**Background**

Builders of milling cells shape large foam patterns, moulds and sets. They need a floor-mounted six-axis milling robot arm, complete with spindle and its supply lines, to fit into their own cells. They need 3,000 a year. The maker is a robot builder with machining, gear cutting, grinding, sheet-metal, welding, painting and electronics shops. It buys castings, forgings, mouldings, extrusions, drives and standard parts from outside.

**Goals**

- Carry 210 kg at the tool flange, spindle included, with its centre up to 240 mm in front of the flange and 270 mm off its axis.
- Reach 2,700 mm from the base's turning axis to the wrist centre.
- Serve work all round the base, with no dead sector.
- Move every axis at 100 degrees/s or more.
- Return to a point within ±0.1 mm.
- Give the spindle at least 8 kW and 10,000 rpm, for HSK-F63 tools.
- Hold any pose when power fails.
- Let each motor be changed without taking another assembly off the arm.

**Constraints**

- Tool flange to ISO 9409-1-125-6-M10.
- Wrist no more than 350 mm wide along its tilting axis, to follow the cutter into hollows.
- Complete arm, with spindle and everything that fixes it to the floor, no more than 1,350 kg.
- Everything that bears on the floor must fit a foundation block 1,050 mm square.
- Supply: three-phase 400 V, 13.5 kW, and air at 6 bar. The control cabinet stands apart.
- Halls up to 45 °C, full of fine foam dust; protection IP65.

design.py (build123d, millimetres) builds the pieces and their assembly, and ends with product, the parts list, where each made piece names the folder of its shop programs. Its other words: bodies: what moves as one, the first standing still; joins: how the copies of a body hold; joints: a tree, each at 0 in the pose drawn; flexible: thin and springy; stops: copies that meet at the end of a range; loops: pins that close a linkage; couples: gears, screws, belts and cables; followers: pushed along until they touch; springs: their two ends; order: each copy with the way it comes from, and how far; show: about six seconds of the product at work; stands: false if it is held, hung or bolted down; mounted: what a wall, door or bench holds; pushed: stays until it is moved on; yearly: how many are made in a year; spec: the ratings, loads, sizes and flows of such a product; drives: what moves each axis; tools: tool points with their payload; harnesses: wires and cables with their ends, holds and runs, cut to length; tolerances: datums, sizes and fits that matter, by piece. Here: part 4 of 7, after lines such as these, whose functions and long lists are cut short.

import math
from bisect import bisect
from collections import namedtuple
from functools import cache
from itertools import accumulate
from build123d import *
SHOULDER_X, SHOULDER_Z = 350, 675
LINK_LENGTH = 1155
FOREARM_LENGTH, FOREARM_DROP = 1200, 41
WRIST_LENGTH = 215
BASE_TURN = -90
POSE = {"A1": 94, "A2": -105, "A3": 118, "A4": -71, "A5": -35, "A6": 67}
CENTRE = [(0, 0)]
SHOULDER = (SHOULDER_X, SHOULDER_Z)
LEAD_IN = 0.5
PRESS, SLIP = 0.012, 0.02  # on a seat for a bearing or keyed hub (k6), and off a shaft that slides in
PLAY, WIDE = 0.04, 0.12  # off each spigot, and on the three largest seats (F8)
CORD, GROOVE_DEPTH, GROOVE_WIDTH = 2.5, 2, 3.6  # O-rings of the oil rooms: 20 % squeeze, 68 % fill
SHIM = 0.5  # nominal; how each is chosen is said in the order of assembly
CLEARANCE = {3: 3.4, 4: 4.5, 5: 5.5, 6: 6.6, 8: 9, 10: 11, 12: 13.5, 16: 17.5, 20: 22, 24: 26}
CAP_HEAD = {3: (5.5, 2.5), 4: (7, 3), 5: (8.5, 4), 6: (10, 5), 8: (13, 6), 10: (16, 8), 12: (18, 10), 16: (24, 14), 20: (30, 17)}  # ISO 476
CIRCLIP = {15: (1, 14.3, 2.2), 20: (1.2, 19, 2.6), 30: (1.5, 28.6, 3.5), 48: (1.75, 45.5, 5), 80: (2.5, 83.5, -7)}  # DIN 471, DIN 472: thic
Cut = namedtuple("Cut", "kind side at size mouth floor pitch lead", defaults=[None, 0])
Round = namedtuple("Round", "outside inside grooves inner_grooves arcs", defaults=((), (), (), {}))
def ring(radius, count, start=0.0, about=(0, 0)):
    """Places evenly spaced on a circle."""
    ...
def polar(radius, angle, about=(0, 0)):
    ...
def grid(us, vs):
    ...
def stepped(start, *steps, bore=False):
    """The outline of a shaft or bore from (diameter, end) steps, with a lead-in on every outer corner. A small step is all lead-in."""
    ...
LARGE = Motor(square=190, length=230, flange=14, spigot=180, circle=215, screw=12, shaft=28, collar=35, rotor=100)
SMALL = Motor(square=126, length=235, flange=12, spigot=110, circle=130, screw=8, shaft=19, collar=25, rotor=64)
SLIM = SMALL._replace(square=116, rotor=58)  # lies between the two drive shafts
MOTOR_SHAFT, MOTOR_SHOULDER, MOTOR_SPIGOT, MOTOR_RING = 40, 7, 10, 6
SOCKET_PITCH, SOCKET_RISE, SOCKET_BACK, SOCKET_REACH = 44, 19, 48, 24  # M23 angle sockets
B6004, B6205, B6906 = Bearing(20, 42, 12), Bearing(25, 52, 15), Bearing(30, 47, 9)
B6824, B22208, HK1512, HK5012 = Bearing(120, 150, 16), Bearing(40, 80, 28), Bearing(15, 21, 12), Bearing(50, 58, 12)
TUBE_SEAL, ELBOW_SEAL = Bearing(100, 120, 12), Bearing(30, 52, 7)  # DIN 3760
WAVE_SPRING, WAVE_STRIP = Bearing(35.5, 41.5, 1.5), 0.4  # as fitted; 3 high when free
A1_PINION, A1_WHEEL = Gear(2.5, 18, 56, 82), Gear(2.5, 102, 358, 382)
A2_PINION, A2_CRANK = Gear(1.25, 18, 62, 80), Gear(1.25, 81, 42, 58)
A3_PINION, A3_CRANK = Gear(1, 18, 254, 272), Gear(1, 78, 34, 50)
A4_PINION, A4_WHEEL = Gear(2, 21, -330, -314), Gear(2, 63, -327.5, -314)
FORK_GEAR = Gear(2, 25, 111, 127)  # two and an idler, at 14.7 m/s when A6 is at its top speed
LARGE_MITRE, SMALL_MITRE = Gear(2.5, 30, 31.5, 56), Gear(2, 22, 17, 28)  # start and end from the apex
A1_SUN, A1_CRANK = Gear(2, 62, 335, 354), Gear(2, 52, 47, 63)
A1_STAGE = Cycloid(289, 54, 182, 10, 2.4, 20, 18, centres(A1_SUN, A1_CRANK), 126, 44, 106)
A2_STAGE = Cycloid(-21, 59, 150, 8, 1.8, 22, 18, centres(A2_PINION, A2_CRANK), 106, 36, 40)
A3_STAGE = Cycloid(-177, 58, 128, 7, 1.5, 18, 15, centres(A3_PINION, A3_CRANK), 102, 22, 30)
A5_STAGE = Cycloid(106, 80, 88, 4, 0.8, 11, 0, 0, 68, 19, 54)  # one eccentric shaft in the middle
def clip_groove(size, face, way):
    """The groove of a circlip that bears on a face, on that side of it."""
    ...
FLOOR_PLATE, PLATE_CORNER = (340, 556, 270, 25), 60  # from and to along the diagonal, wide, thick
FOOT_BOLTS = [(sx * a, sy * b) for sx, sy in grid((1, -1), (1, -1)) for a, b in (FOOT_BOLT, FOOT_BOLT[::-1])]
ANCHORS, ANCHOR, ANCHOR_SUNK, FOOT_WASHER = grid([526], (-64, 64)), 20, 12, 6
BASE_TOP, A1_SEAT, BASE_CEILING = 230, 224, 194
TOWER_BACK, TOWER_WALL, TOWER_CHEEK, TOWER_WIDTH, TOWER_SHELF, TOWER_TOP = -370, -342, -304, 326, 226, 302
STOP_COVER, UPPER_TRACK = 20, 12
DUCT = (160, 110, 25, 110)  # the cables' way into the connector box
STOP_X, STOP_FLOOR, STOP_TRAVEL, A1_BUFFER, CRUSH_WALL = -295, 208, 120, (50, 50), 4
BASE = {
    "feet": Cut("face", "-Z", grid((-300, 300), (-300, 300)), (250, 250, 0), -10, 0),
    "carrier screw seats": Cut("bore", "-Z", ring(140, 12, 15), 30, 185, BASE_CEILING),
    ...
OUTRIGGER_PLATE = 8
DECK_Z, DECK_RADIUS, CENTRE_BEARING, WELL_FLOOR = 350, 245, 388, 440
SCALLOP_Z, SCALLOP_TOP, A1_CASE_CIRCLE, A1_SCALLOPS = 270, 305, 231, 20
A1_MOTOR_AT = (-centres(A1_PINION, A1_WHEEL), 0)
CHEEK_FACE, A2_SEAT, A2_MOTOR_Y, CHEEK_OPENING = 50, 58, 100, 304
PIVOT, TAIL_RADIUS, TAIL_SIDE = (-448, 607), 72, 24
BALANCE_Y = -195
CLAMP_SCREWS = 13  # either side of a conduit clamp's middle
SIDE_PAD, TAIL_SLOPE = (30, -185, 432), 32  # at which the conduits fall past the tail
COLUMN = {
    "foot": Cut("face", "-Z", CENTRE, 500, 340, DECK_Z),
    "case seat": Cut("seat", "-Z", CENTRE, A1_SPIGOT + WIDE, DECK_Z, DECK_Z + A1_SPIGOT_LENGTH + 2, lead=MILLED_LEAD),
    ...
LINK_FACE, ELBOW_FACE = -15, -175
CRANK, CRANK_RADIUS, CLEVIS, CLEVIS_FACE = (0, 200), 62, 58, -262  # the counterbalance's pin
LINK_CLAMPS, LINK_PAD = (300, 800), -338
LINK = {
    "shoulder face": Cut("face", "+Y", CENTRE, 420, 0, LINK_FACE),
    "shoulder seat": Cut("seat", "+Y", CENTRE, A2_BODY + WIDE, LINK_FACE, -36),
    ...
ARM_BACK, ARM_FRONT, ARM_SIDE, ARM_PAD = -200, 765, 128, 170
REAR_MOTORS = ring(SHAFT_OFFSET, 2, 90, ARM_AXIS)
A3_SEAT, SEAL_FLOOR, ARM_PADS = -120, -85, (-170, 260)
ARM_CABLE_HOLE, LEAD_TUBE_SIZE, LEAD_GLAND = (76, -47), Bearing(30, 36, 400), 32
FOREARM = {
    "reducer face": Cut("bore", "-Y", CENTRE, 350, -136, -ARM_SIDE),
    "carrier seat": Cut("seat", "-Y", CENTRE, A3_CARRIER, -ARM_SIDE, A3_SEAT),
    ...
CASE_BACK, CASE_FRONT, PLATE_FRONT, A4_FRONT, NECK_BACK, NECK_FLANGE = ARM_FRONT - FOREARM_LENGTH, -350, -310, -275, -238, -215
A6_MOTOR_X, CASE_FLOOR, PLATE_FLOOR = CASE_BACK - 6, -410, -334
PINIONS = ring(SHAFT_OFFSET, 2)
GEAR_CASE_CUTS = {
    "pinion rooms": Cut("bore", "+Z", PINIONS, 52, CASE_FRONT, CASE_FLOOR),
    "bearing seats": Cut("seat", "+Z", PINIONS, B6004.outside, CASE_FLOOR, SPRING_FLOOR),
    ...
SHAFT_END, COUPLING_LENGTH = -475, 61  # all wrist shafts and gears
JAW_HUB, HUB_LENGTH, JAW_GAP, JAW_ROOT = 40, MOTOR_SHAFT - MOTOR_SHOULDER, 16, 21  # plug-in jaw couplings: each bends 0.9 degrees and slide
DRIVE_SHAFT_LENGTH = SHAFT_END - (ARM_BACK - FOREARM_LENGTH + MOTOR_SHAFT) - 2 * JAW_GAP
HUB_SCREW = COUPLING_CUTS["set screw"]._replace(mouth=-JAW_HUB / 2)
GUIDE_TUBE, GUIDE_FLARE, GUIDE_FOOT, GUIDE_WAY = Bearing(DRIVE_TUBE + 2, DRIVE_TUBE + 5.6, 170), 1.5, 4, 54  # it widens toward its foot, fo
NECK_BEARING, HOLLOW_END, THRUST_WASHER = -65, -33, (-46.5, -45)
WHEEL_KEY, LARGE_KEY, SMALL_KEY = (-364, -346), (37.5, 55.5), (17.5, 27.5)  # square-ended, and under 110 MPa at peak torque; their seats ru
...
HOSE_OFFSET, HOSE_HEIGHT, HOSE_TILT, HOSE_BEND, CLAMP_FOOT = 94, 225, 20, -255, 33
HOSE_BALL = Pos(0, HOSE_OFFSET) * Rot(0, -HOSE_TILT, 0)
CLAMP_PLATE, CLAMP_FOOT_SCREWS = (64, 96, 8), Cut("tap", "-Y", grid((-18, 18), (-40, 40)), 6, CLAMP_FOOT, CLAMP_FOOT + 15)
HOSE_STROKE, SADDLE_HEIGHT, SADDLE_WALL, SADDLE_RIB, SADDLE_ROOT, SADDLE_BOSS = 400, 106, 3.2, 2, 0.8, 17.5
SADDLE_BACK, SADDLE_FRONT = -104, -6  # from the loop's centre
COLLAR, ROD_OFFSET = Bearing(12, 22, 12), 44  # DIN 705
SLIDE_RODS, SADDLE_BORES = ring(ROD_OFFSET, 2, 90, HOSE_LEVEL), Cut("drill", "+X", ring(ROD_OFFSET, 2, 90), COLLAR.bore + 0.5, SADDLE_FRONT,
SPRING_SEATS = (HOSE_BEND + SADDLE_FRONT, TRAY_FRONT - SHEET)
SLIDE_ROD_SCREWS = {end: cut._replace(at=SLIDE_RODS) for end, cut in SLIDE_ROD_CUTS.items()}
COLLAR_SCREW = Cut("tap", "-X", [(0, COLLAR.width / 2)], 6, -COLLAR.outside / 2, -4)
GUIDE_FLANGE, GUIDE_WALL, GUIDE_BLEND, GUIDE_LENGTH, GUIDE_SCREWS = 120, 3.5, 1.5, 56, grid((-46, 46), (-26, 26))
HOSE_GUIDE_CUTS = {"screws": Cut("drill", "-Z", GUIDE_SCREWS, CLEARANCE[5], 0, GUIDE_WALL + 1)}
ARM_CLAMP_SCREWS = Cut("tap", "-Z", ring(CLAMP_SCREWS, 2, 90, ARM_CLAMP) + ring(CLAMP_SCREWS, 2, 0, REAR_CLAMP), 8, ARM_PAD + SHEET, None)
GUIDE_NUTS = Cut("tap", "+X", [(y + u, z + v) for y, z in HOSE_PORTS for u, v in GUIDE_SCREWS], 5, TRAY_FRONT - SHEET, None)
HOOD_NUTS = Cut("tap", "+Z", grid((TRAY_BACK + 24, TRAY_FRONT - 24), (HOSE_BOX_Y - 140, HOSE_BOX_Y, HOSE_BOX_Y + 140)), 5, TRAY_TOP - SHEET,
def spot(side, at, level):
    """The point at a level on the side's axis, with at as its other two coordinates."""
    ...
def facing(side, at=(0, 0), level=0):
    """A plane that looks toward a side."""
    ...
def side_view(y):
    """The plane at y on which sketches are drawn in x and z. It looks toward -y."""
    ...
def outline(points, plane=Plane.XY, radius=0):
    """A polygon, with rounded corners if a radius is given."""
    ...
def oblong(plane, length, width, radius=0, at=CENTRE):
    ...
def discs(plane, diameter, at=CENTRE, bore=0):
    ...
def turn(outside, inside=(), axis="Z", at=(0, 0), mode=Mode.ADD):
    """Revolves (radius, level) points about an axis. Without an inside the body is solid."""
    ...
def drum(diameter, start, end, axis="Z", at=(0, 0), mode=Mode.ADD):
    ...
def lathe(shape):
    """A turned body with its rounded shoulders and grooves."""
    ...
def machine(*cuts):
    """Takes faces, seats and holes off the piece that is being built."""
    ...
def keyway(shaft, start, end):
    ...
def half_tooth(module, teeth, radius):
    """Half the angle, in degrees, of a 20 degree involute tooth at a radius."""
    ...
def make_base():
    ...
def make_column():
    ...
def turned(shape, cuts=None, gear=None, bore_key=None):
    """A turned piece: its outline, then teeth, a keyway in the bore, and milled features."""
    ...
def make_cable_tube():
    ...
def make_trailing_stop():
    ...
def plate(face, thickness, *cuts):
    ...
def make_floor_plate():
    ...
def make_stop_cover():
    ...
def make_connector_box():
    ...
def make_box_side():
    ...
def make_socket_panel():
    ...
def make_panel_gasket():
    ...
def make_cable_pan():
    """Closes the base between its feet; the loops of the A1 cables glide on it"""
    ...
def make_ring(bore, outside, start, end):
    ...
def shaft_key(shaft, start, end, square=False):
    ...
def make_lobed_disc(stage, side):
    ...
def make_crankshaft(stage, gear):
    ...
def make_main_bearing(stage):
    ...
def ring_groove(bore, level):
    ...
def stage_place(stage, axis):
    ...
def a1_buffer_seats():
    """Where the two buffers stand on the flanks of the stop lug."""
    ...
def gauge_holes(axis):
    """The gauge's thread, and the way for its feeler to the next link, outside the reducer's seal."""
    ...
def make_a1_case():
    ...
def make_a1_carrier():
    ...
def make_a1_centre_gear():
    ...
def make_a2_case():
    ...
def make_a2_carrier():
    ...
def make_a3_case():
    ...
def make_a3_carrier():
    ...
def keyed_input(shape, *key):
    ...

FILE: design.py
def make_a6_case():
    outside = stepped(142, (A6_BODY - PLAY, FORK_FRONT), (A6_FLANGE, A6_SCREW_FACE), (168, A6_FRONT))
    inside = stepped(142, (28.06, 149), (126, A6_MAIN_AT), (A6_MAIN.outside, A6_MAIN_AT + A6_MAIN.width), (A6_CARRIER + 1, A6_FRONT), bore=True)
    with BuildPart() as case:
        turn(outside, inside)
        top, end = GAUGE_SEATS["A6"].mouth, GAUGES["A6"].at[1] + 7
        extrude(outline([(top - GAUGE_LUG, FORK_FRONT + 5), (top, FORK_FRONT + 5), (top, end), (top - GAUGE_LUG, end)], Plane.YZ), GAUGE_BOSS / 2, both=True)
        machine(Cut("bore", "+Z", FORK["A6 screws"].at, CLEARANCE[8], A6_FRONT, FORK_FRONT), *gauge_holes("A6"))
        ring_groove(*A6_CASE_RING)
    return case.part


def make_a6_carrier():
    outside = stepped(150, (124, A6_MAIN_AT - PLAY), (A6_MAIN.bore - PLAY, A6_MAIN_AT + A6_MAIN.width + PLAY), (A6_CARRIER, FLANGE_BACK))
    with BuildPart() as carrier:
        turn(outside, [(14.03, 150), (14.03, 186), (0, 186)])
        machine(Cut("seat", "+Z", CENTRE, 60, FLANGE_BACK, FLANGE_BACK - 5), A6_CARRIER_SCREWS)
    return carrier.part


def make_a6_input():
    return keyed_input(Round(stepped(15, (15 - SLIP, SMALL_MITRE.end), (28, 85.9)), grooves=[clip_groove(*MITRE_CLIP)]), 15, *SMALL_KEY)


def make_mitre_gear(gear, bore, hub, face):
    """A bevel gear of a 1:1 pair, with its apex at the origin and its hub toward +z. The small ones reach 13 m/s and have curved Zerol teeth, drawn straight"""
    radius, virtual, lean = gear.module * gear.teeth / 2, gear.teeth * math.sqrt(2), math.sqrt(0.5)
    flank = []
    for height in (-1.25, -0.8, -0.3, 0.3, 1):
        h = height * gear.module
        arc = math.radians(half_tooth(gear.module, virtual, radius / lean + h)) * (radius / lean + h)
        flank.append(((radius + h * lean) / (radius - h * lean), math.degrees(arc / (radius + h * lean))))
    teeth = [(r, 360 * k / gear.teeth + way * a) for k in range(gear.teeth) for way in (-1, 1) for r, a in flank[::-way]]
    root = 1.25 * gear.module * lean
    toe = gear.start * 2 * radius / (radius + root)
    with BuildPart() as mitre:
        loft([outline([polar(r * z, a) for r, a in teeth], Plane.XY.offset(z)) for z in (gear.start - 5, radius + root + 1)], ruled=True)
        turn([(toe - gear.start - 0.3, gear.start + 0.3), (toe - gear.start + 4, gear.start - 4), (radius + 6, radius - 6), (radius - root - 0.5, radius + root + 0.5)], mode=Mode.INTERSECT)
        drum(hub, face, gear.end)
        if face > gear.start + 1:
            drum(hub + 16, face, face + 9)
            drum(hub + 2, 0, face, mode=Mode.SUBTRACT)
        drum(bore, 0, gear.end, mode=Mode.SUBTRACT)
        keyway(bore, 0, gear.end)
    return mitre.part


# ================================================================ bought: standard parts and fittings
@cache
def make_screw(d, length):
    """ISO 4762."""
    head, socket = CAP_HEAD[d]
    with BuildPart() as screw:
        turn([(d / 2 - 0.5, -length), (d / 2, 0.5 - length), (d / 2, 0), (head / 2, 0), (head / 2, 0.9 * d), (head / 2 - 0.1 * d, d)])
        extrude(outline(ring(socket / math.sqrt(3), 6), Plane.XY.offset(d)), -0.55 * d, mode=Mode.SUBTRACT)
    return screw.part


def make_button_screw(d, length):
    """ISO 7380."""
    rim, top = (0.875 * d, 0.08 * d), (0.35 * d, 0.55 * d)
    with BuildPart() as screw:
        lathe(Round([(d / 2 - 0.5, -length), (d / 2, 0.5 - length), (d / 2, 0), (rim[0], 0), rim, top], arcs={top: 1.2 * d}))
        extrude(outline(ring(0.625 * d / math.sqrt(3), 6), Plane.XY.offset(top[1])), -0.35 * d, mode=Mode.SUBTRACT)
    return screw.part


def make_hex_part(flats, high, stud, length, bore=0):
    """A hexagon on z = 0 with a stud below or a hole through it."""
    with BuildPart() as part:
        extrude(outline(ring(flats / math.sqrt(3), 6)), high)
        turn([(0.6 * flats, 0), (0.6 * flats, high - 0.06 * flats), (0.49 * flats, high)], mode=Mode.INTERSECT)
        if bore:
            drum(bore, 0, high, mode=Mode.SUBTRACT)
        else:
            turn(stepped(-length, (stud, 1)))
    return part.part


def make_socket_plug(head, high, d, length, socket):
    """A set screw or screw plug with a hexagon socket."""
    with BuildPart() as plug:
        turn(stepped(-length, (d, 0), (head, high)) if high else stepped(-length, (d, 0)))
        extrude(outline(ring(socket / math.sqrt(3), 6), Plane.XY.offset(high)), -socket, mode=Mode.SUBTRACT)
    return plug.part


def make_key(shaft, length):
    with BuildPart() as key:
        shaft_key(shaft, -length / 2, length / 2)
    return key.part


def make_square_key(shaft, start, end):
    with BuildPart() as key:
        shaft_key(shaft, start, end, square=True)
    return key.part


def sectors(level, angles, tip=0):
    """The jaws or the spider's legs of a jaw coupling, each a twelfth of the ring, less the lead-in on the flanks and the inside of its tip."""
    with BuildSketch(Plane.XY.offset(level)) as sketch:
        for angle in angles:
            Polygon((0, 0), polar(JAW_HUB, angle - 15 + tip), polar(JAW_HUB, angle + 15 - tip), align=None)
        Circle(JAW_HUB / 2, mode=Mode.INTERSECT)
        Circle(JAW_ROOT / 2 + tip / 5, mode=Mode.SUBTRACT)
    return sketch.sketch


def make_jaw_hub():
    flank = HUB_LENGTH + JAW_GAP - 5
    with BuildPart() as hub:
        turn([(JAW_HUB / 2 - LEAD_IN, 0), (JAW_HUB / 2, LEAD_IN), (JAW_HUB / 2, HUB_LENGTH)], stepped(0, (SMALL.shaft, HUB_LENGTH), bore=True))
        for angle in (30, 150, 270):
            extrude(sectors(HUB_LENGTH, [angle]), flank - HUB_LENGTH)
            loft([sectors(flank, [angle]), sectors(flank + 3, [angle], tip=10)], ruled=True)
        keyway(SMALL.shaft, 0, HUB_LENGTH + JAW_GAP)
        machine(HUB_SCREW)
    return hub.part


def make_spider():
    with BuildPart() as spider:
        extrude(discs(Plane.XY.offset(HUB_LENGTH + 2), JAW_ROOT, bore=10), JAW_GAP - 4)
        extrude(sectors(HUB_LENGTH + 2, range(0, 360, 60)), JAW_GAP - 4)
        extrude(discs(Plane.XY.offset(HUB_LENGTH + 0.3), 3, ring(15, 6)), JAW_GAP - 0.6)  # pips keep it off the hubs
    return spider.part


def make_mitre_shim():
    with BuildPart() as shim:
        extrude(discs(Plane.XY, 40, bore=30.1), SHIM)
        keyway(30, 0, SHIM)
    return shim.part


def make_dowel(d, length):
    return turned(Round(stepped(0, (d, length))))


def make_spring_dowel(d, length):
    """ISO 8752, as fitted. It is 0.5 larger when free, and so takes up the error between its two holes without play."""
    with BuildPart() as dowel:
        extrude(discs(Plane.XY, d, bore=0.6 * d), length)
        extrude(oblong(Plane.XY, 0.2 * d, d, at=[(0, d / 2)]), length, mode=Mode.SUBTRACT)
    return dowel.part


def make_diamond_pin(d, length):
    """Its shank is pressed in. Its head is undersize and relieved toward the other dowel, and so takes up 0.1 in their distance."""
    with BuildPart() as pin:
        turn(stepped(0, (d + PRESS, length / 2), (d - PLAY, length)))
        for side in (1, -1):
            extrude(outline([(-0.7 * d, 0), (0, 0.36 * side * d), (0.7 * d, 0), (0, 2 * side * d)], Plane.XY.offset(length / 2)), length / 2, dir=(0, 0, 1), mode=Mode.SUBTRACT)
    return pin.part


def ball_track(size, play=0):
    """A rolling bearing is two rings. Its balls or rollers are one bead on the inner ring, which runs in the race of the outer"""
    radius = (0.68 * size.bore + 0.32 * size.outside) / 2 + play
    return [(radius, 0), (radius, 0.3 * size.width - 2 * play), (radius, 0.7 * size.width + 2 * play), (radius, size.width)]


def make_inner_ring(size):
    track = ball_track(size)
    return turned(Round(track, stepped(0, (size.bore, size.width), bore=True), arcs={track[2]: size.width / 4}))


def make_outer_ring(size):
    track = ball_track(size, PLAY)
    return turned(Round(stepped(0, (size.outside, size.width)), track, arcs={track[1]: -size.width / 4}))


def make_wave_spring():
    """Three waves, drawn 0.1 into the seat's floor and into the bearing that it presses."""
    rise = (WAVE_SPRING.width - WAVE_STRIP) / 2
    waves = [Edge.make_spline([Vector(*polar(d / 2, a), rise + (rise + 0.1) * math.cos(math.radians(3 * a))) for a in range(0, 360, 15)], periodic=True, parameters=list(range(25))) for d in WAVE_SPRING[:2]]
    with BuildPart() as spring:
        add(Solid.extrude(Face.make_surface_from_curves(*waves), (0, 0, WAVE_STRIP)))
    return spring.part


def make_lip_seal(size):
    inner, outer = size.bore / 2, size.outside / 2
    wall = min(2, size.width / 3.5)
    lip = [(inner + 0.75 * wall, 0), (inner, size.width - 1.25 * wall), (inner, size.width - wall / 2)]
    return turned(Round([(outer, 0), (outer, size.width), (outer - wall, size.width), (outer - wall, wall), (inner + 1.5 * wall, wall), (inner + wall, size.width - wall / 2)], lip))


def make_o_ring(bore, cord):
    with BuildPart() as seal:
        Torus((bore + cord) / 2, cord / 2)
    return seal.part


def face_ring(side, bore, level):
    """An O-ring in the groove of a face."""
    return facing(side, level=level).offset(CORD / 2 - GROOVE_DEPTH).location * make_o_ring(bore, CORD)


def round_ring(bore, level):
    return Pos(0, 0, level) * make_o_ring(bore, CORD)


def make_cup_seal(size):
    """Its lips look toward +z, and are a fifth wider than the groove."""
    inner, outer, top = size.bore / 2, size.outside / 2, size.width - 0.3
    return turned(Round([(outer - 0.1, 0), (outer + 0.4, top - 0.5), (outer - 0.8, top), ((inner + outer) / 2, top / 2), (inner + 0.8, top)], [(inner + 0.1, 0), (inner - 0.4, top - 0.5)]))


@cache
def make_circlip(size):
    """As it sits in its groove. The one for a bore has its lugs inside."""
    thick, root, wide = CIRCLIP[size]
    lugs = [(math.sqrt((root / 2 + 0.8 * wide) ** 2 - y * y), y) for y in (wide, -wide)]
    with BuildPart() as clip:
        with BuildSketch():
            Circle(root / 2 + max(wide, 0))
            Circle(root / 2 + min(wide, 0), mode=Mode.SUBTRACT)
            Rectangle(root, 2 * abs(wide), align=(Align.MIN, Align.CENTER), mode=Mode.SUBTRACT)
            with Locations(*lugs):
                Circle(0.7 * abs(wide))
                Circle(0.3 * min(abs(wide), 5), mode=Mode.SUBTRACT)
        extrude(amount=thick)
    return clip.part


def make_lock_nut(d):
    """ISO 7040."""
    flats, body, high = {6: (10, 5.2, 7), 8: (13, 6.8, 9.2)}[d]
    with BuildPart() as nut:
        add(make_hex_part(flats, body, 0, 0, d))
        turn([(0.47 * flats, body), (0.4 * flats, high)], [(d / 2, body), (d / 2, high)])
    return nut.part


def make_clinch_nut():
    return turned(Round([(CLINCH_HOLE / 2, -0.9), (CLINCH_HOLE / 2, 0), (4.35, 0), (4.35, 2)], [(2.5, -0.9), (2.5, 2)]))


def make_floor_anchor():
    """Its head is that of ISO 4762, let into the plate; the length that is bonded into the concrete is left off"""
    seat = FLOOR_PLATE[3] - ANCHOR_SUNK
    return Pos(0, 0, seat) * make_screw(ANCHOR, seat)


def make_cable_entry():
    """Frame and rubber insert as one"""
    with BuildPart() as entry:
        extrude(oblong(facing("+X", (0, DUCT[3]), TOWER_BACK), DUCT[0] - 10, DUCT[1] - 16, DUCT[2] - 5), ENTRY_DEPTH)
        machine(ENTRY_SCREWS, Cut("bore", "-X", [ENTRY_HOLE], BUNDLE, TOWER_BACK, TOWER_BACK + ENTRY_DEPTH))
    return entry.part


def make_buffer(d, high):
    return turned(Round([(5, -14), (5, 0), (d / 2, 0), (d / 2, high - 4), (d / 2 - 4, high)]))


def make_crush_buffer(d, high):
    with BuildPart() as buffer:
        add(make_buffer(d, high))
        drum(d - 2 * CRUSH_WALL, CRUSH_WALL, high - CRUSH_WALL, mode=Mode.SUBTRACT)
        drum(CRUSH_WALL, high - CRUSH_WALL, high, mode=Mode.SUBTRACT)
    return buffer.part


def make_zeroing_gauge(reach):
    """The capped cartridge with its feeler, which a spring holds just off the next link until the dial gauge is screwed on. Drawn as one"""
    return turned(Round([(0.3, 1 - reach), (FEELER / 2, 3 - reach), (FEELER / 2, -6), *stepped(-6, (8, 0), (12, 4), (10, 6), (12, 16))]))


def make_accumulator():
    with BuildPart() as vessel:
        with BuildSketch(Plane.XZ):
            with BuildLine():
                Polyline((16, 28), (16, 0), (10, 0), (10, -14), (0, -14), (0, 196), (16, 196), (16, 186))
                ThreePointArc((16, 186), (50, 160), (62, 122))
                Line((62, 122), (62, 111))
                ThreePointArc((62, 111), (63.2, 107), (62, 103))
                Line((62, 103), (62, 92))
                ThreePointArc((62, 92), (50, 54), (16, 28))
            make_face()
        revolve(axis=Axis.Z)
        turn([(4, -14), (4, 44), (36, 58), (54, 92), (54, 122), (36, 156), (12, 170)], mode=Mode.SUBTRACT)
    return vessel.part


def make_burst_disc():
    """A plug with the disc at the foot of its blow-off hole."""
    with BuildPart() as plug:
        add(make_hex_part(19, 14, 12, 11))
        drum(6, -11, 2, mode=Mode.SUBTRACT)
        drum(6, 2.5, 14, mode=Mode.SUBTRACT)
    return plug.part


def make_split_ring(size):
    with BuildPart() as strip:
        extrude(discs(Plane.XY, size.outside, bore=size.bore), size.width)
        extrude(oblong(Plane.XY, 10, 2, at=[(BORE / 2, 0)]), size.width, mode=Mode.SUBTRACT)
    return strip.part


def make_pressure_gauge():
    return turned(Round(stepped(-11, (12, 0), (18, 12), (50, 38))))


def make_conduit_clamp():
    """Grips two conduits that run along x. Its two halves are drawn as one"""
    with BuildPart() as clamp:
        with BuildSketch(Plane.YZ):
            with Locations((0, CLAMP_RISE)):
                SlotCenterToCenter(CLAMP_PITCH, CONDUIT + 21)
                Rectangle(60, 2 * CLAMP_RISE)
            with Locations(*ring(CLAMP_PITCH / 2, 2, 0, (0, CLAMP_RISE))):
                Circle(CONDUIT / 2, mode=Mode.SUBTRACT)
        extrude(amount=23, both=True)
        machine(Cut("bore", "+Z", ring(CLAMP_SCREWS, 2), CLEARANCE[8], 2 * CLAMP_RISE, 0), Cut("bore", "+Z", ring(CLAMP_SCREWS, 2), 15, 2 * CLAMP_RISE, CLAMP_GRIP))
    return clamp.part


def make_bundle_clamp():
    """Grips the bundle, which runs along x. Its two halves are drawn as one"""
    long, wide, high = BUNDLE_CLAMP
    with BuildPart() as clamp:
        extrude(oblong(Plane.XY, long, wide, 8), high)
        drum(BUNDLE, -long, long, "X", (0, high / 2), Mode.SUBTRACT)
        machine(Cut("bore", "+Z", [(0, y) for y, _ in MAST_CLAMP_SCREWS.at], CLEARANCE[6], high, 0))
    return clamp.part


def make_cable_gland():
    """Body, cap nut and slit insert as one, with one bore for both leads"""
    with BuildPart() as gland:
        add(make_hex_part(36, 5, LEAD_GLAND, 10))
        add(Pos(0, 0, 9) * make_hex_part(36, 16, LEAD_GLAND, 6))
        drum(13, -10, 25, mode=Mode.SUBTRACT)
    return gland.part


def make_hose_gland():
    return turned(Round(stepped(0, (GUIDE_FLANGE, GUIDE_WALL), (HOSE + 14, 30)), stepped(0, (HOSE, 30), bore=True)), HOSE_GUIDE_CUTS)


def make_hose_clamp():
    """The holder for the hose's end: a ball housing between a cable star and a collar, on its foot."""
    ball = [(38, -80), (46, -74), (46, -52), (42, -48), (42, -40), (44, 38), (52, 42), (52, 56), (42, 64)]
    with BuildPart() as clamp:
        add(HOSE_BALL * turned(Round(ball, stepped(ball[0][1], (HOSE, ball[-1][1]), bore=True), arcs={(44, 38): 58})))
        extrude(oblong(facing("+Y", level=CLAMP_FOOT), 56, CLAMP_PLATE[1], 6), 22)
        machine(CLAMP_FOOT_SCREWS)
    return clamp.part


def make_cross_clamp():
    """Grips the rod, which runs along x. Its cap and four screws are drawn as one with it"""
    with BuildPart() as clamp:
        extrude(oblong(facing("+Y", level=CLAMP_FOOT), *CLAMP_PLATE[:2], 4), -CLAMP_PLATE[2])
        extrude(oblong(Plane.YZ, 46, 36, 10, [(4, 0)]), 26, both=True)
        extrude(oblong(side_view(0), 52, 62, 6), 9, both=True)
        extrude(discs(side_view(9), 10, grid((-16, 16), (-24, 24)), bore=5), 6)
        drum(25, -26, 26, "X", mode=Mode.SUBTRACT)
        machine(passing(CLAMP_FOOT_SCREWS, CLAMP_PLATE[2]))
    return clamp.part


def make_stop_collar():
    return turned(Round(stepped(0, (COLLAR.outside, COLLAR.width)), stepped(0, (COLLAR.bore + PLAY, COLLAR.width), bore=True)), {"set screw": COLLAR_SCREW})

def make_panel_socket():
    """A bulkhead housing of size 24B with its insert, whose frame carries the earth contact that makes first and breaks last."""
    with BuildPart() as socket:
        extrude(oblong(Plane.XY, 140, SOCKET_SIZE[1], 4), 5)
        extrude(oblong(Plane.XY, *SOCKET_SIZE[:2], 4), SOCKET_SIZE[2])
        extrude(oblong(Plane.XY, 106, 34, 2), -20)
        extrude(discs(side_view(0), LATCH_STUD, LATCHES), SOCKET_SIZE[1] / 2 + LATCH_GAP + LATCH_BITE, both=True)
        machine(Cut("pocket", "+Z", CENTRE, (112, 35, 2), SOCKET_SIZE[2], 14), Cut("bore", "+Z", SOCKET_SCREWS, CLEARANCE[4], 5, 0))
    return socket.part


def make_cable_hood():
    """A side-entry hood with its insert, its gland, and the levers that latch it to the socket, as one"""
    (long, wide, seat), (mouth, _, level) = SOCKET_SIZE, HOOD_MOUTH
    top = seat + HOOD_HEIGHT
    with BuildPart() as hood:
        extrude(outline([(-long / 2, seat), (long / 2, seat), (long / 2, seat + 30), (14, top), (-long / 2, top)], side_view(0)), wide / 2, both=True)
        fillet([e for e in hood.edges() if e.center().Z > seat], 4)
        extrude(oblong(Plane.XY.offset(seat), long - 9, wide - 9, 2), -14)
        turn(stepped(mouth, (36, mouth + 22), (41, 1 - long / 2)), axis="X", at=(0, level))
        extrude(discs(side_view(0), LATCH_STUD, [(x, seat + 22) for x, _ in LATCHES]), wide / 2 + LATCH_GAP, both=True)
        for face in (side_view(-wide / 2 - LATCH_GAP), side_view(wide / 2 + LATCH_GAP + LATCH_SHEET)):
            extrude(oblong(face, 16, 49, 7, [(x, seat + 5.5) for x, _ in LATCHES]) - discs(face, LATCH_STUD + 0.1, LATCHES), LATCH_SHEET)
    return hood.part


def make_resolver_board():
    return plate(oblong(Plane.XY, *BOARD[:2]), BOARD[2], Cut("bore", "+Z", BOARD_HOLES, 3.2, BOARD[2], 0))


def spindle_frame(start, end, inset=0):
    with BuildSketch(facing("+X", (0, SPINDLE_AXIS), start)) as sketch:
        Rectangle(SPINDLE_SQUARE - 2 * inset, SPINDLE_SQUARE - 2 * inset)
        chamfer(sketch.vertices(), 11)
    extrude(sketch.sketch, end - start)


def make_spindle():
    axis, (long, wide, deep) = (0, SPINDLE_AXIS), TERMINAL_BOX
    with BuildPart() as spindle:
        spindle_frame(SPINDLE_BODY, SPINDLE_TOP)
        turn(stepped(SPINDLE_NOSE, (84, SPINDLE_NOSE + 10), (112, SPINDLE_NOSE + 48), (100, SPINDLE_BODY - 20), (120, SPINDLE_BODY)), axis="X", at=axis)
        extrude(oblong(Plane.XY.offset(SPINDLE_BACK + SPINDLE_SQUARE), long, wide, 8, [(TERMINAL_TOP - long / 2, 0)]), deep)
        for mouth, d in zip(SPINDLE_SOCKETS, (23, 17, 12)):
            extrude(discs(facing("+X", mouth, TERMINAL_TOP), d), SOCKET_RISE)
        # The seam of the rear end shield, the terminal box's lid with its three panels and two screw lugs, the tool release button, and the screws of the nose.
        extrude(oblong(facing("+X", axis, SPINDLE_TOP - 50), 2 * SPINDLE_SQUARE, SPINDLE_SQUARE), 1, mode=Mode.SUBTRACT)
        spindle_frame(SPINDLE_TOP - 50, SPINDLE_TOP - 49, 1)
        lid = Plane.XY.offset(SPINDLE_BACK + SPINDLE_SQUARE + deep)
        extrude(oblong(lid, long - 24, 22, 3, grid([TERMINAL_TOP - long / 2], (-30, 0, 30))), -1, mode=Mode.SUBTRACT)
        extrude(discs(lid.offset(-4), 10, grid([TERMINAL_TOP - 36], (-wide / 2, wide / 2))), 4 - deep - 6)
        turn(stepped(0, (22, SPINDLE_SQUARE / 2 + 1), (16, SPINDLE_SQUARE / 2 + 3)), axis="Y", at=(TERMINAL_TOP - 20, SPINDLE_AXIS + 34))
        extrude(discs(facing("+X", axis, SPINDLE_BODY - 20), 8.5, ring(55, 8, 22.5), bore=4), -5)
        drum(60.06, SPINDLE_NOSE, SPINDLE_TOP - 20, "X", axis, Mode.SUBTRACT)
        machine(SPINDLE_MOUNT, Cut("ream", "-Z", SPINDLE_DOWELS, 8, SPINDLE_BACK, SPINDLE_BACK + 13))
    return spindle.part


def make_fan_cowl():
    with BuildPart() as cowl:
        spindle_frame(SPINDLE_TOP, COWL_TOP)
        extrude(discs(side_view(0), 8, grid([(SPINDLE_TOP + COWL_TOP) / 2], (SPINDLE_AXIS - 36, SPINDLE_AXIS + 36)), bore=3), SPINDLE_SQUARE / 2 + 2, both=True)
        drum(108, SPINDLE_TOP, COWL_TOP - 3, "X", (0, SPINDLE_AXIS), Mode.SUBTRACT)
        with BuildSketch(facing("+X", (0, SPINDLE_AXIS), COWL_TOP)):
            for radius, angle in grid((22, 34, 46), (0, 90, 180, 270)):
                SlotArc(Edge.make_circle(radius, start_angle=angle + 14, end_angle=angle + 76), 7)
        extrude(amount=-3, mode=Mode.SUBTRACT)
    return cowl.part


def make_spindle_shaft():
    """z runs from the nose toward the cutter. The socket is HSK-F63."""
    return turned(Round([(30, 0), (30, SPINDLE_NOSE - SPINDLE_TOP + 20.1)], [(19, 0), (17.75, -25), (0, -25)]))


def make_tool_holder():
    """HSK-F63 with an ER40 collet and its nut."""
    flange = [(17.8 + PRESS / 2, -24), (19 + PRESS / 2, 0), (31.5, 0), (31.5, 14), (28, 16), (28, 20), (31.5, 22), (31.5, 26)]
    nut = [(25, 28), (25, HOLDER_LENGTH - 26), (31.5, HOLDER_LENGTH - 26), (31.5, HOLDER_LENGTH - 3), (28, HOLDER_LENGTH)]
    return turned(Round(flange + nut), {"collet": Cut("bore", "+Z", CENTRE, SHANK - PRESS, HOLDER_LENGTH, HOLDER_LENGTH - SHANK_GRIP)})


def make_foam_cutter():
    """A ball-nosed cutter with a tapered neck and four straight flutes, and so as stiff one way as another."""
    r, neck = CUTTER / 2, CUTTER_REACH - FLUTE_LENGTH
    with BuildPart() as tool:
        turn([(SHANK / 2, -SHANK_GRIP), (SHANK / 2, SHANK_LENGTH), (r, neck), (r, CUTTER_REACH - r)])
        with Locations((0, 0, CUTTER_REACH - r)):
            Sphere(r)
        with BuildSketch(Plane.XY.offset(neck)), PolarLocations(0, 4, 20):
            Polygon((6, 0), (12, 0), (12, 9), (4, 9), align=None)
        extrude(amount=FLUTE_LENGTH, mode=Mode.SUBTRACT)
    return tool.part


# ================================================================ where everything stands
ALONG_X = Plane((0, 0, 0), x_dir=(0, 0, 1), z_dir=(1, 0, 0)).location
ALONG_Y, AGAINST_Y, FLIP = facing("+Y").location, facing("-Y").location, Rot(180, 0, 0)


def point(frame, *p):
    return (frame * Pos(*p)).position if p else frame.position


def way(frame, *d):
    return point(frame, *d) - frame.position


def meshed(frame, gear, mate_frame, mate, contact):
    """The frame, turned about its z until its gear's teeth fall into the mate's gaps at the point of contact."""
    angles, tangents = [], []
    for f in (frame, mate_frame):
        local = point(f.inverse(), contact)
        angles.append(math.degrees(math.atan2(local.Y, local.X)))
        tangents.append(way(f, -local.Y, local.X, 0))
    phase = math.copysign(1, tangents[0].dot(tangents[1])) * (angles[1] * mate.teeth / 360 - 0.5) % 1
    return frame * Rot(0, 0, (angles[0] - phase * 360 / gear.teeth) % (360 / gear.teeth))


def spur_meshed(frame, gear, mate_frame, mate):
    return meshed(frame, gear, mate_frame, mate, (frame.position + mate_frame.position) / 2)


def mitre_meshed(frame, gear, mate_frame):
    return meshed(frame, gear, mate_frame, gear, point(frame, 0, 0, 1) + way(mate_frame, 0, 0, 1))


PLATES_AT = [Rot(0, 0, a) for a in (45, 135, 225, 315)]
BASE_AT = Pos(0, 0, FLOOR_PLATE[3]) * Rot(0, 0, BASE_TURN)
COLUMN_AT = BASE_AT * Rot(0, 0, -POSE["A1"])
SHOULDER_AT = COLUMN_AT * Pos(SHOULDER_X, 0, SHOULDER_Z)
LINK_AT = SHOULDER_AT * Rot(0, POSE["A2"], 0)
ELBOW_AT = LINK_AT * Pos(LINK_LENGTH, 0, 0)
ARM_AT = ELBOW_AT * Rot(0, POSE["A3"], 0)
WRIST_AT = ARM_AT * Pos(FOREARM_LENGTH, 0, -FOREARM_DROP)
CASE_AT = WRIST_AT * ALONG_X
NECK_AT = WRIST_AT * Rot(-POSE["A4"], 0, 0)
FORK_AT = NECK_AT * Rot(0, POSE["A5"], 0)
FLANGE_AT = FORK_AT * Rot(-POSE["A6"], 0, 0) * ALONG_X
NOSE_AT = FLANGE_AT * facing("-X", (0, SPINDLE_AXIS), SPINDLE_NOSE).location

A1_STAGE_AT = BASE_AT * stage_place(A1_STAGE, "Z")
A2_STAGE_AT = SHOULDER_AT * stage_place(A2_STAGE, "Y")
A3_STAGE_AT = ARM_AT * stage_place(A3_STAGE, "Y")


def crank_places(frame, stage, case_angle):
    return [frame * Pos(*p) * Rot(0, 0, stage.pins * case_angle % 360) for p in ring(stage.cranks, 3)]


def disc_place(frame, stage, case_angle, side):
    return frame * Pos(*polar(side * stage.throw, stage.pins * case_angle))


STAGES = {"A1": (A1_STAGE_AT, A1_STAGE, -POSE["A1"]), "A2": (A2_STAGE_AT, A2_STAGE, POSE["A2"]), "A3": (A3_STAGE_AT, A3_STAGE, -POSE["A3"])}
CRANKS = {axis: crank_places(*stage) for axis, stage in STAGES.items()}
MOTORS = {"A1": (LARGE, 180), "A2": (LARGE, 0), "A3": (LARGE, 0), "A4": (SMALL, 0), "A5": (SMALL, 0), "A6": (SLIM, 180)}  # size, swivel of the sockets
MOTOR_AT = {
    "A1": COLUMN_AT * facing("-Z", A1_MOTOR_AT, WELL_FLOOR).location * Rot(0, 0, -90),
    "A2": COLUMN_AT * facing("-Y", SHOULDER, A2_MOTOR_Y).location * Rot(0, 0, 180),
    "A3": ARM_AT * facing("-Y", level=ARM_SIDE).location * Rot(0, 0, 180),
    "A4": ARM_AT * Pos(ARM_BACK, *REAR_MOTORS[0]) * ALONG_X * Rot(0, 0, -90),
    "A5": ARM_AT * Pos(ARM_BACK, *REAR_MOTORS[1]) * ALONG_X * Rot(0, 0, -90),
    "A6": CASE_AT * Pos(0, 0, A6_MOTOR_X) * Rot(0, 0, -90),
}
CENTRE_GEAR_AT = spur_meshed(BASE_AT, A1_SUN, CRANKS["A1"][0], A1_CRANK)
A5_INPUT_AT = NECK_AT * ALONG_Y * Rot(0, 0, A5_STAGE.pins * POSE["A5"] % 360)
A5_DISCS_AT = [disc_place(NECK_AT * stage_place(A5_STAGE, "Y"), A5_STAGE, POSE["A5"], side) * Pos(0, 0, side * (A5_STAGE.disc / 2 + 0.2)) * Rot(0, 0, 90 - 90 * side) for side in (1, -1)]
HOLLOW_AT = mitre_meshed(NECK_AT * ALONG_X * FLIP, LARGE_MITRE, A5_INPUT_AT) * FLIP
A6_INPUT_AT = FORK_AT * Pos(CROSS_PITCH, 0, 0) * ALONG_X
FRONT_CROSS_AT = mitre_meshed(FORK_AT * Pos(CROSS_PITCH, 0, 0) * AGAINST_Y, SMALL_MITRE, A6_INPUT_AT)
IDLER_AT = spur_meshed(FORK_AT * facing("-Y", *IDLER_AXIS).location, FORK_GEAR, FRONT_CROSS_AT, FORK_GEAR)
CROSS_AT = [spur_meshed(FORK_AT * AGAINST_Y, FORK_GEAR, IDLER_AT, FORK_GEAR), FRONT_CROSS_AT]
INNER_AT = mitre_meshed(CASE_AT * FLIP, SMALL_MITRE, CROSS_AT[0]) * FLIP
PINION_AT = [spur_meshed(CASE_AT * Pos(*p), A4_PINION, wheel, A4_WHEEL) for p, wheel in zip(PINIONS, (CASE_AT, HOLLOW_AT))]
ROTOR_AT = {
    "A1": spur_meshed(MOTOR_AT["A1"], A1_PINION, CENTRE_GEAR_AT, A1_WHEEL),
    "A2": spur_meshed(MOTOR_AT["A2"], A2_PINION, CRANKS["A2"][0], A2_CRANK),
    "A3": spur_meshed(MOTOR_AT["A3"], A3_PINION, CRANKS["A3"][0], A3_CRANK),
    "A4": PINION_AT[0] * Pos(0, 0, ARM_BACK - FOREARM_LENGTH),
    "A5": PINION_AT[1] * Pos(0, 0, ARM_BACK - FOREARM_LENGTH),
    "A6": INNER_AT * Pos(0, 0, A6_MOTOR_X),
}
MAIN_AXES, WRIST_AXES, REAR_AXES = ("A1", "A2", "A3"), ("A4", "A5", "A6"), ("A4", "A5")
COUPLING_AT = ROTOR_AT["A6"] * Pos(0, 0, MOTOR_SHOULDER)
DRIVE_SHAFTS_AT = [f * Pos(0, 0, SHAFT_END - JAW_GAP - DRIVE_SHAFT_LENGTH) for f in PINION_AT]
STUBS_AT = [f * end for f in DRIVE_SHAFTS_AT for end in (Pos(), Pos(0, 0, DRIVE_SHAFT_LENGTH) * FLIP)]
HUBS_AT = [  # on the rear motors, the pinion shafts and the stubs
    *(ROTOR_AT[a] * Pos(0, 0, MOTOR_SHOULDER) for a in REAR_AXES), *(f * Pos(0, 0, SHAFT_END + HUB_LENGTH) * FLIP for f in PINION_AT), *(f * Pos(0, 0, HUB_LENGTH) * FLIP for f in STUBS_AT)]

CRANK_PIN_AT = LINK_AT * facing("-Y", CRANK, BALANCE_Y).location
PIVOT_AT = COLUMN_AT * facing("-Y", PIVOT, BALANCE_Y).location
BALANCE = CRANK_PIN_AT.position - PIVOT_AT.position
CYLINDER_AT = Plane(PIVOT_AT.position, x_dir=way(PIVOT_AT, 0, 0, 1).cross(BALANCE), z_dir=BALANCE).location
ROD_AT = CYLINDER_AT * Pos(0, 0, BALANCE.length)
POSTS_AT = [CYLINDER_AT, CYLINDER_AT * Rot(0, 0, 180)]
PISTON_AT = ROD_AT * Pos(0, 0, PISTON_FACE + PISTON_NOSE) * FLIP
PORT_PLUG_AT, PRESSURE_GAUGE_AT, BURST_DISC_AT, FILLING_VALVE_AT = (f * facing(side, SIDE_PORT, PORT_POST[f"port {side}"].mouth).location for f in POSTS_AT for side in ("+Y", "-Y"))
EYE_BEARINGS = [f * Pos(0, 0, -B22208.width / 2) for f in (PIVOT_AT, CRANK_PIN_AT)]
PINION_BEARINGS = [f * Pos(0, 0, z) for f in PINION_AT for z in (CASE_FLOOR - B6004.width, CASE_FRONT)]
HOLLOW_BEARINGS = [HOLLOW_AT * Pos(0, 0, z) for z in (PLATE_FLOOR - B6906.width, NECK_BEARING)]
FORK_BEARINGS = [f * Pos(0, 0, z) for f in CROSS_AT for z in CROSS_BEARINGS]

PANEL_AT = BASE_AT * PANEL.location
HOODS_AT = [PANEL_AT * Pos(*p, PANEL_FACE) for p in SOCKETS]
BOARD_AT = BASE_AT * Plane((TOWER_BACK - STANDOFF, 0, BOARD_Z), x_dir=(0, -1, 0), z_dir=(-1, 0, 0)).location
BUNDLE_CLAMP_AT = COLUMN_AT * Plane((MAST_X, 0, MAST_CLAMP), x_dir=(0, 0, 1), z_dir=(-1, 0, 0)).location
TAIL_AT = COLUMN_AT * Pos(spot("+Y", PIVOT, COLUMN["clamp pad"].floor)) * Rot(0, -TAIL_SLOPE, 0)
CLAMPS_AT = [
    TAIL_AT * Pos(0, *TAIL_SHELF),
    COLUMN_AT * Pos(SIDE_PAD[0], OUTRIGGER_Y, SIDE_PAD[2] + OUTRIGGER_PLATE),
    *(LINK_AT * facing("-Y", (x, 0), LINK_PAD).location for x in LINK_CLAMPS),
    ARM_AT * Plane((*ARM_CLAMP, ARM_PAD), x_dir=(0, 1, 0), z_dir=(0, 0, -1)).location,
    ARM_AT * Plane((*REAR_CLAMP, ARM_PAD), x_dir=(-1, 0, 0), z_dir=(0, 0, -1)).location,
]
LEAD_TUBE_AT = ARM_AT * facing("+X", ARM_CABLE_HOLE, ARM_BACK).location
GUIDE_AT, HOSE_GLAND_AT = (ARM_AT * facing("+X", at, TRAY_FRONT).location for at in HOSE_PORTS)
HOSE_CLAMP_AT = FLANGE_AT * Pos(HOSE_HEIGHT, 0, HOSE_ROD_Z) * FLIP
MOUNT_DOWELS_AT, MOUNT_PINS_AT = ([FLANGE_AT * Pos(*cut.at[n], cut.floor) for cut in (ADAPTER_CUTS["plate dowels"], SPINDLE_PLATE["spindle dowels"])] for n in (0, 1))
SADDLE_AT, HOSE_SPRING_AT = ARM_AT * Pos(HOSE_BEND, *HOSE_LEVEL), ARM_AT * facing("+X", SLIDE_RODS[1], SPRING_SEATS[0]).location
COLLARS_AT = [ARM_AT * facing("+X", SLIDE_RODS[0], x).location * Rot(0, 0, -90) for x in (HOSE_BEND + SADDLE_BACK - COLLAR.width, SPRING_SEATS[0] + HOSE_STROKE)]
GAUGES_AT = {axis: frame * facing(seat.side, *seat.at, seat.mouth).location for frame, (axis, seat) in zip((COLUMN_AT, LINK_AT, ELBOW_AT, CASE_AT, FORK_AT, FORK_AT * ALONG_X), GAUGE_SEATS.items())}
GAUGED = {reach: [axis for axis in POSE if GAUGES[axis].reach == reach] for reach in (SHORT_GAUGE, LONG_GAUGE)}
PLUGS = [  # the piece that each oil plug goes into, and its place
    (piece, frame * facing(port.side, at, port.mouth).location)
    for piece, frame, ports in (
        *zip(OIL_PORTS, (COLUMN_AT, LINK_AT, ELBOW_AT), OIL_PORTS.values()), ("column", COLUMN_AT, [COLUMN["oil filler"]]), ("gear case", CASE_AT, [GEAR_CASE_CUTS["filler"], GEAR_CASE_CUTS["drain"]]),
        ("neck", NECK_AT, [NECK["plug +Y"], NECK["plug -Y"]]), ("fork", FORK_AT * ALONG_Y, [ROUND_COVER_CUTS["plug"]]), ("fork", FORK_AT, [OVAL_COVER["plug"], FORK["plugs"]]))
    for port in ports for at in port.at
]

Screws = namedtuple("Screws", "body length grip frame holes")
SCREWS = {  # ISO 4762, class 10.9 (12.9 through the reducers), tightened by torque; the size is that of the threads that they go into
    "A1 carrier screw": Screws("base", 55, A1_SEAT - BASE_CEILING, BASE_AT, A1_CARRIER_SCREWS),
    "Tube screw": Screws("base", 20, 8, BASE_AT, BASE["tube screws"]),
    "Pan screw": Screws("base", 12, SHEET, BASE_AT, BASE["pan screws"]),
    "Stop cover screw": Screws("base", 40, STOP_COVER, BASE_AT, BASE["cover screws"]),
    "Box screw": Screws("base", 12, SHEET, BASE_AT, BASE["box screws"]),
    "Earth screw": Screws("base", 16, SHEET, BASE_AT, BASE["earth screw"]),
    "Panel earth screw": Screws("base", 6, 0, PANEL_AT, PANEL_CUTS["earth screw"]),
    "Panel screw": Screws("base", 10, PANEL_SHEET, PANEL_AT, BOX_LIP_SCREWS),
    "Entry screw": Screws("base", 14, SHEET, BASE_AT, ENTRY_SCREWS),
    "Socket screw": Screws("base", 10, 5, PANEL_AT, PANEL_CUTS["socket screws"]),
    "Board screw": Screws("base", 8, BOARD[2], BOARD_AT, Cut("tap", "+Z", BOARD_HOLES, 3, 0, -STANDOFF)),
    "A1 long screw": Screws("column", 100, DECK_Z - SCALLOP_Z, COLUMN_AT, COLUMN["case screws"]._replace(at=COLUMN["case screws"].at[1::2])),
    "A1 short screw": Screws("column", 65, DECK_Z - SCALLOP_TOP, COLUMN_AT, COLUMN["case screws"]._replace(at=COLUMN["case screws"].at[::2])),
    "A1 motor screw": Screws("column", 30, LARGE.flange, COLUMN_AT, COLUMN["A1 motor screws"]),
    "A2 motor screw": Screws("column", 30, LARGE.flange, COLUMN_AT, COLUMN["A2 motor screws"]),
    "A2 carrier screw": Screws("column", 70, A2_MOTOR_Y - A2_SEAT, SHOULDER_AT, A2_CARRIER_SCREWS),
    "Mast screw": Screws("column", 20, BRACKET, COLUMN_AT, COLUMN["mast screws"]),
    "Outrigger screw": Screws("column", 20, OUTRIGGER_PLATE, COLUMN_AT, COLUMN["outrigger screws"]),
    "Mast clamp screw": Screws("column", 80, BUNDLE_CLAMP[2] + BRACKET, COLUMN_AT, MAST_CLAMP_SCREWS),
    "Tail bracket screw": Screws("column", 20, BRACKET, COLUMN_AT, COLUMN["bracket screws"]),
    "Tail clamp screw": Screws("column", 80, CLAMP_GRIP + BRACKET, TAIL_AT, TAIL_CLAMP_SCREWS),
    "Outrigger clamp screw": Screws("column", 80, CLAMP_GRIP + OUTRIGGER_PLATE, COLUMN_AT, OUTRIGGER_CLAMP_SCREWS),
    "A2 case screw": Screws("link", 55, A2_CASE_FRONT - LINK_FACE, LINK_AT, LINK["shoulder screws"]),
    "A3 case screw": Screws("link", 45, A3_CASE_FRONT - ELBOW_FACE, LINK_AT, LINK["elbow screws"]),
    "Link clamp screw": Screws("link", 80, CLAMP_GRIP, LINK_AT, LINK["clamp screws"]),
    "A3 carrier screw": Screws("arm", 140, A3_SEAT - A3_BACK, ARM_AT, FOREARM["carrier screws"]),
    "A3 motor screw": Screws("arm", 30, LARGE.flange, ARM_AT, FOREARM["A3 motor screws"]),
    "Rear motor screw": Screws("arm", 25, SMALL.flange, ARM_AT, FOREARM["rear motor screws"]),
    "A6 motor screw": Screws("arm", 25, SMALL.flange, CASE_AT, GEAR_CASE_CUTS["motor screws"]),
    "Shaft guide screw": Screws("arm", 16, GUIDE_FOOT, CASE_AT, GEAR_CASE_CUTS["guide screws"]),
    "Wrist screw": Screws("arm", 180, A4_FRONT - CASE_BACK, ARM_AT, FOREARM["wrist screws"]),
    "Gear case screw": Screws("arm", 90, A4_FRONT - CASE_FRONT, CASE_AT, GEAR_CASE_CUTS["screws"]),
    "Tray screw": Screws("arm", 16, SHEET, ARM_AT, FOREARM["pad screws"]),
    "Hood screw": Screws("arm", 10, HOOD_SHEET + SHEET, ARM_AT, HOOD_NUTS),
    "Guide screw": Screws("arm", 10, GUIDE_WALL + SHEET, ARM_AT, GUIDE_NUTS),
    "Rear rod screw": Screws("arm", 16, SHEET, ARM_AT, SLIDE_ROD_SCREWS["rear"]),
    "Front rod screw": Screws("arm", 16, SHEET, ARM_AT, SLIDE_ROD_SCREWS["front"]),
    "Arm clamp screw": Screws("arm", 80, CLAMP_GRIP + SHEET, ARM_AT, ARM_CLAMP_SCREWS),
    "Neck screw": Screws("neck", 40, NECK_FLANGE + NECK_WASHER.width - NECK_BACK, NECK_AT * ALONG_X, A4_CARRIER_SCREWS),
    "A5 carrier screw": Screws("neck", 90, A5_SCREW_FACE - NECK_SIDE, NECK_AT, NECK["carrier screws"]),
    "A5 case screw": Screws("fork", 30, A5_FRONT - 9 - ROUND_CHEEK, FORK_AT, FORK["A5 screws"]),
    "Round cover screw": Screws("fork", 16, ROUND_COVER_CUTS["screw seats"].floor - A5_FRONT, FORK_AT, A5_COVER_SCREWS),
    "Oval cover screw": Screws("fork", 30, OVAL_CHEEK - OVAL_COVER["screw seats"].floor, FORK_AT, FORK["cover screws"]),
    "Retainer screw": Screws("fork", 12, RETAINER, FORK_AT, FORK["retainer screws"]),
    "A6 case screw": Screws("fork", 35, A6_SCREW_FACE - FORK_FRONT, FORK_AT, FORK["A6 screws"]),
    "Flange screw": Screws("flange", 25, TOOL_FLANGE_CUTS["screw seats"].floor - FLANGE_BACK, FLANGE_AT, A6_CARRIER_SCREWS),
    "Adapter screw": Screws("flange", 40, ADAPTER_CUTS["screw seats"].floor - WRIST_LENGTH, FLANGE_AT, TOOL_FLANGE_CUTS["tool screws"]),
    "Plate screw": Screws("flange", 25, SPINDLE_PLATE["adapter screw seats"].floor - ADAPTER_FRONT, FLANGE_AT, ADAPTER_CUTS["plate screws"]),
    "Spindle screw": Screws("flange", 25, SPINDLE_BACK - SPINDLE_PLATE["screw seats"].floor, FLANGE_AT, SPINDLE_MOUNT),
    "Holder screw": Screws("flange", 35, HOLDER_EAR - HOLDER_RING_CUTS["clamp thread"].mouth, FLANGE_AT, HOLDER_RING_CUTS["clamp thread"]),

    "Rod screw": Screws("flange", 35, TANG, FLANGE_AT, HOLDER_RING_CUTS["rod screws"]),
    "Hose clamp screw": Screws("flange", 20, CLAMP_PLATE[2], HOSE_CLAMP_AT, CLAMP_FOOT_SCREWS),
}


def screws(name, make=make_screw):
    _, length, grip, frame, holes = SCREWS[name]
    screw = make(holes.size, length)
    return [frame * facing(holes.side, at, holes.mouth).offset(grip).location * screw for at in holes.at]


def behind(*names):
    """The places of the nuts that these screws go into."""
    return [s.frame * facing(s.holes.side, at, s.holes.mouth).location * FLIP for s in map(SCREWS.get, names) for at in s.holes.at]


def clipped(frames, *clips):
    return [frame * Pos(0, 0, face - CIRCLIP[size][0] * (side < 0)) * make_circlip(size) for frame in frames for size, face, side in clips]


def placed(piece, frames, *shift):
    return [frame * Pos(*shift) * piece for frame in frames]


def keyed(frames, cuts):
    """The places of the keys in a shaft's keyseats."""
    return [frame * Pos(0, 0, cut.at[0][1]) for frame in frames for cut in cuts]


if __name__ == "__main__":
    assembly = Compound(children=[
        *placed(make_floor_plate(), PLATES_AT),  # Floor plate
        *placed(make_floor_anchor(), [f * Pos(*p) for f in PLATES_AT for p in ANCHORS]),  # Floor anchor
        BASE_AT * make_base(),  # Base-1
        *placed(make_ring(25, 56, 0, FOOT_WASHER), [BASE_AT * Pos(*p, BASE["bolt seats"].floor) for p in FOOT_BOLTS]),  # Foot washer
        *placed(make_hex_part(36, 15, 24, 60), [BASE_AT * Pos(*p, BASE["bolt seats"].floor + FOOT_WASHER) for p in FOOT_BOLTS]),  # Foot bolt
        BASE_AT * make_cable_tube(),  # Cable tube-1
        BASE_AT * make_cable_pan(),  # Cable pan-1
        BASE_AT * Pos(STOP_X, 0, STOP_FLOOR) * make_trailing_stop(),  # Trailing stop-1
        BASE_AT * make_stop_cover(),  # Stop cover-1
        *placed(make_dowel(12, 40), [BASE_AT * Pos(*p, BASE["cover dowels"].floor) for p in BASE["cover dowels"].at]),  # Cover dowel
        BASE_AT * make_connector_box(),  # Connector box-1
        *placed(make_box_side(), [BASE_AT * Pos(0, side * (BOX_WIDTH + SHEET) / 2, 0) for side in (1, -1)]),  # Box side
        BASE_AT * make_cable_entry(),  # Cable entry-1
        *placed(make_ring(5, STANDOFF_HOLE, 0, SHEET + PANEL_GAP), [PANEL_AT * Pos(*p, -SHEET) for p in BOX_LIP_HOLES.at]),  # Panel standoff
        PANEL_AT * make_panel_gasket(),  # Panel gasket-1
        PANEL_AT * make_socket_panel(),  # Socket panel-1
        *placed(make_panel_socket(), HOODS_AT),  # Panel socket
        *placed(make_cable_hood(), HOODS_AT),  # Cable hood
        *placed(make_ring(3, 4.2, 0, STANDOFF), [BOARD_AT * Pos(*p, -STANDOFF) for p in BOARD_HOLES]),  # Standoff
        BOARD_AT * make_resolver_board(),  # Resolver board-1
        COLUMN_AT * make_column(),  # Column-1
        COLUMN_AT * Pos(0, 0, COLUMN["seal seat"].floor) * FLIP * make_lip_seal(TUBE_SEAL),  # Tube seal-1
        COLUMN_AT * make_a1_case(),  # A1 reducer case-1
        *placed(make_crush_buffer(*A1_BUFFER), [COLUMN_AT * s.location for s in a1_buffer_seats()]),  # A1 buffer
        BASE_AT * make_a1_carrier(),  # A1 reducer carrier-1
        CENTRE_GEAR_AT * make_a1_centre_gear(),  # A1 centre gear-1
        BASE_AT * Pos(0, 0, CENTRE_BEARING) * make_inner_ring(B6824),  # Centre gear bearing inner-1
        BASE_AT * Pos(0, 0, CENTRE_BEARING) * make_outer_ring(B6824),  # Centre gear bearing outer-1
        LINK_AT * make_a2_case(),  # A2 reducer case-1
        SHOULDER_AT * make_a2_carrier(),  # A2 reducer carrier-1
        ELBOW_AT * make_a3_case(),  # A3 reducer case-1
        ARM_AT * make_a3_carrier(),  # A3 reducer carrier-1
        COLUMN_AT * round_ring(*A1_CASE_RING),  # A1 case O-ring-1
        BASE_AT * round_ring(*TUBE_RING),  # Tube O-ring-1
        SHOULDER_AT * face_ring("+Y", *A2_FACE_RING),  # A2 carrier O-ring-1
        ARM_AT * face_ring("+Y", *A3_FACE_RING),  # A3 carrier O-ring-1
        CASE_AT * face_ring("+Z", *A4_FACE_RING),  # Neck O-ring-1
        NECK_AT * face_ring("-Y", *A5_FACE_RING),  # A5 carrier O-ring-1
        FORK_AT * face_ring("+Y", *COVER_RING),  # Round cover O-ring-1
        FORK_AT * ALONG_X * round_ring(*A6_CASE_RING),  # A6 case O-ring-1
        *placed(make_main_bearing(A1_STAGE), [A1_STAGE_AT, A1_STAGE_AT * FLIP]),  # A1 main bearing
        *placed(make_crankshaft(A1_STAGE, A1_CRANK), CRANKS["A1"]),  # A1 crankshaft
        disc_place(*STAGES["A1"], 1) * make_lobed_disc(A1_STAGE, 1),  # A1 first disc-1
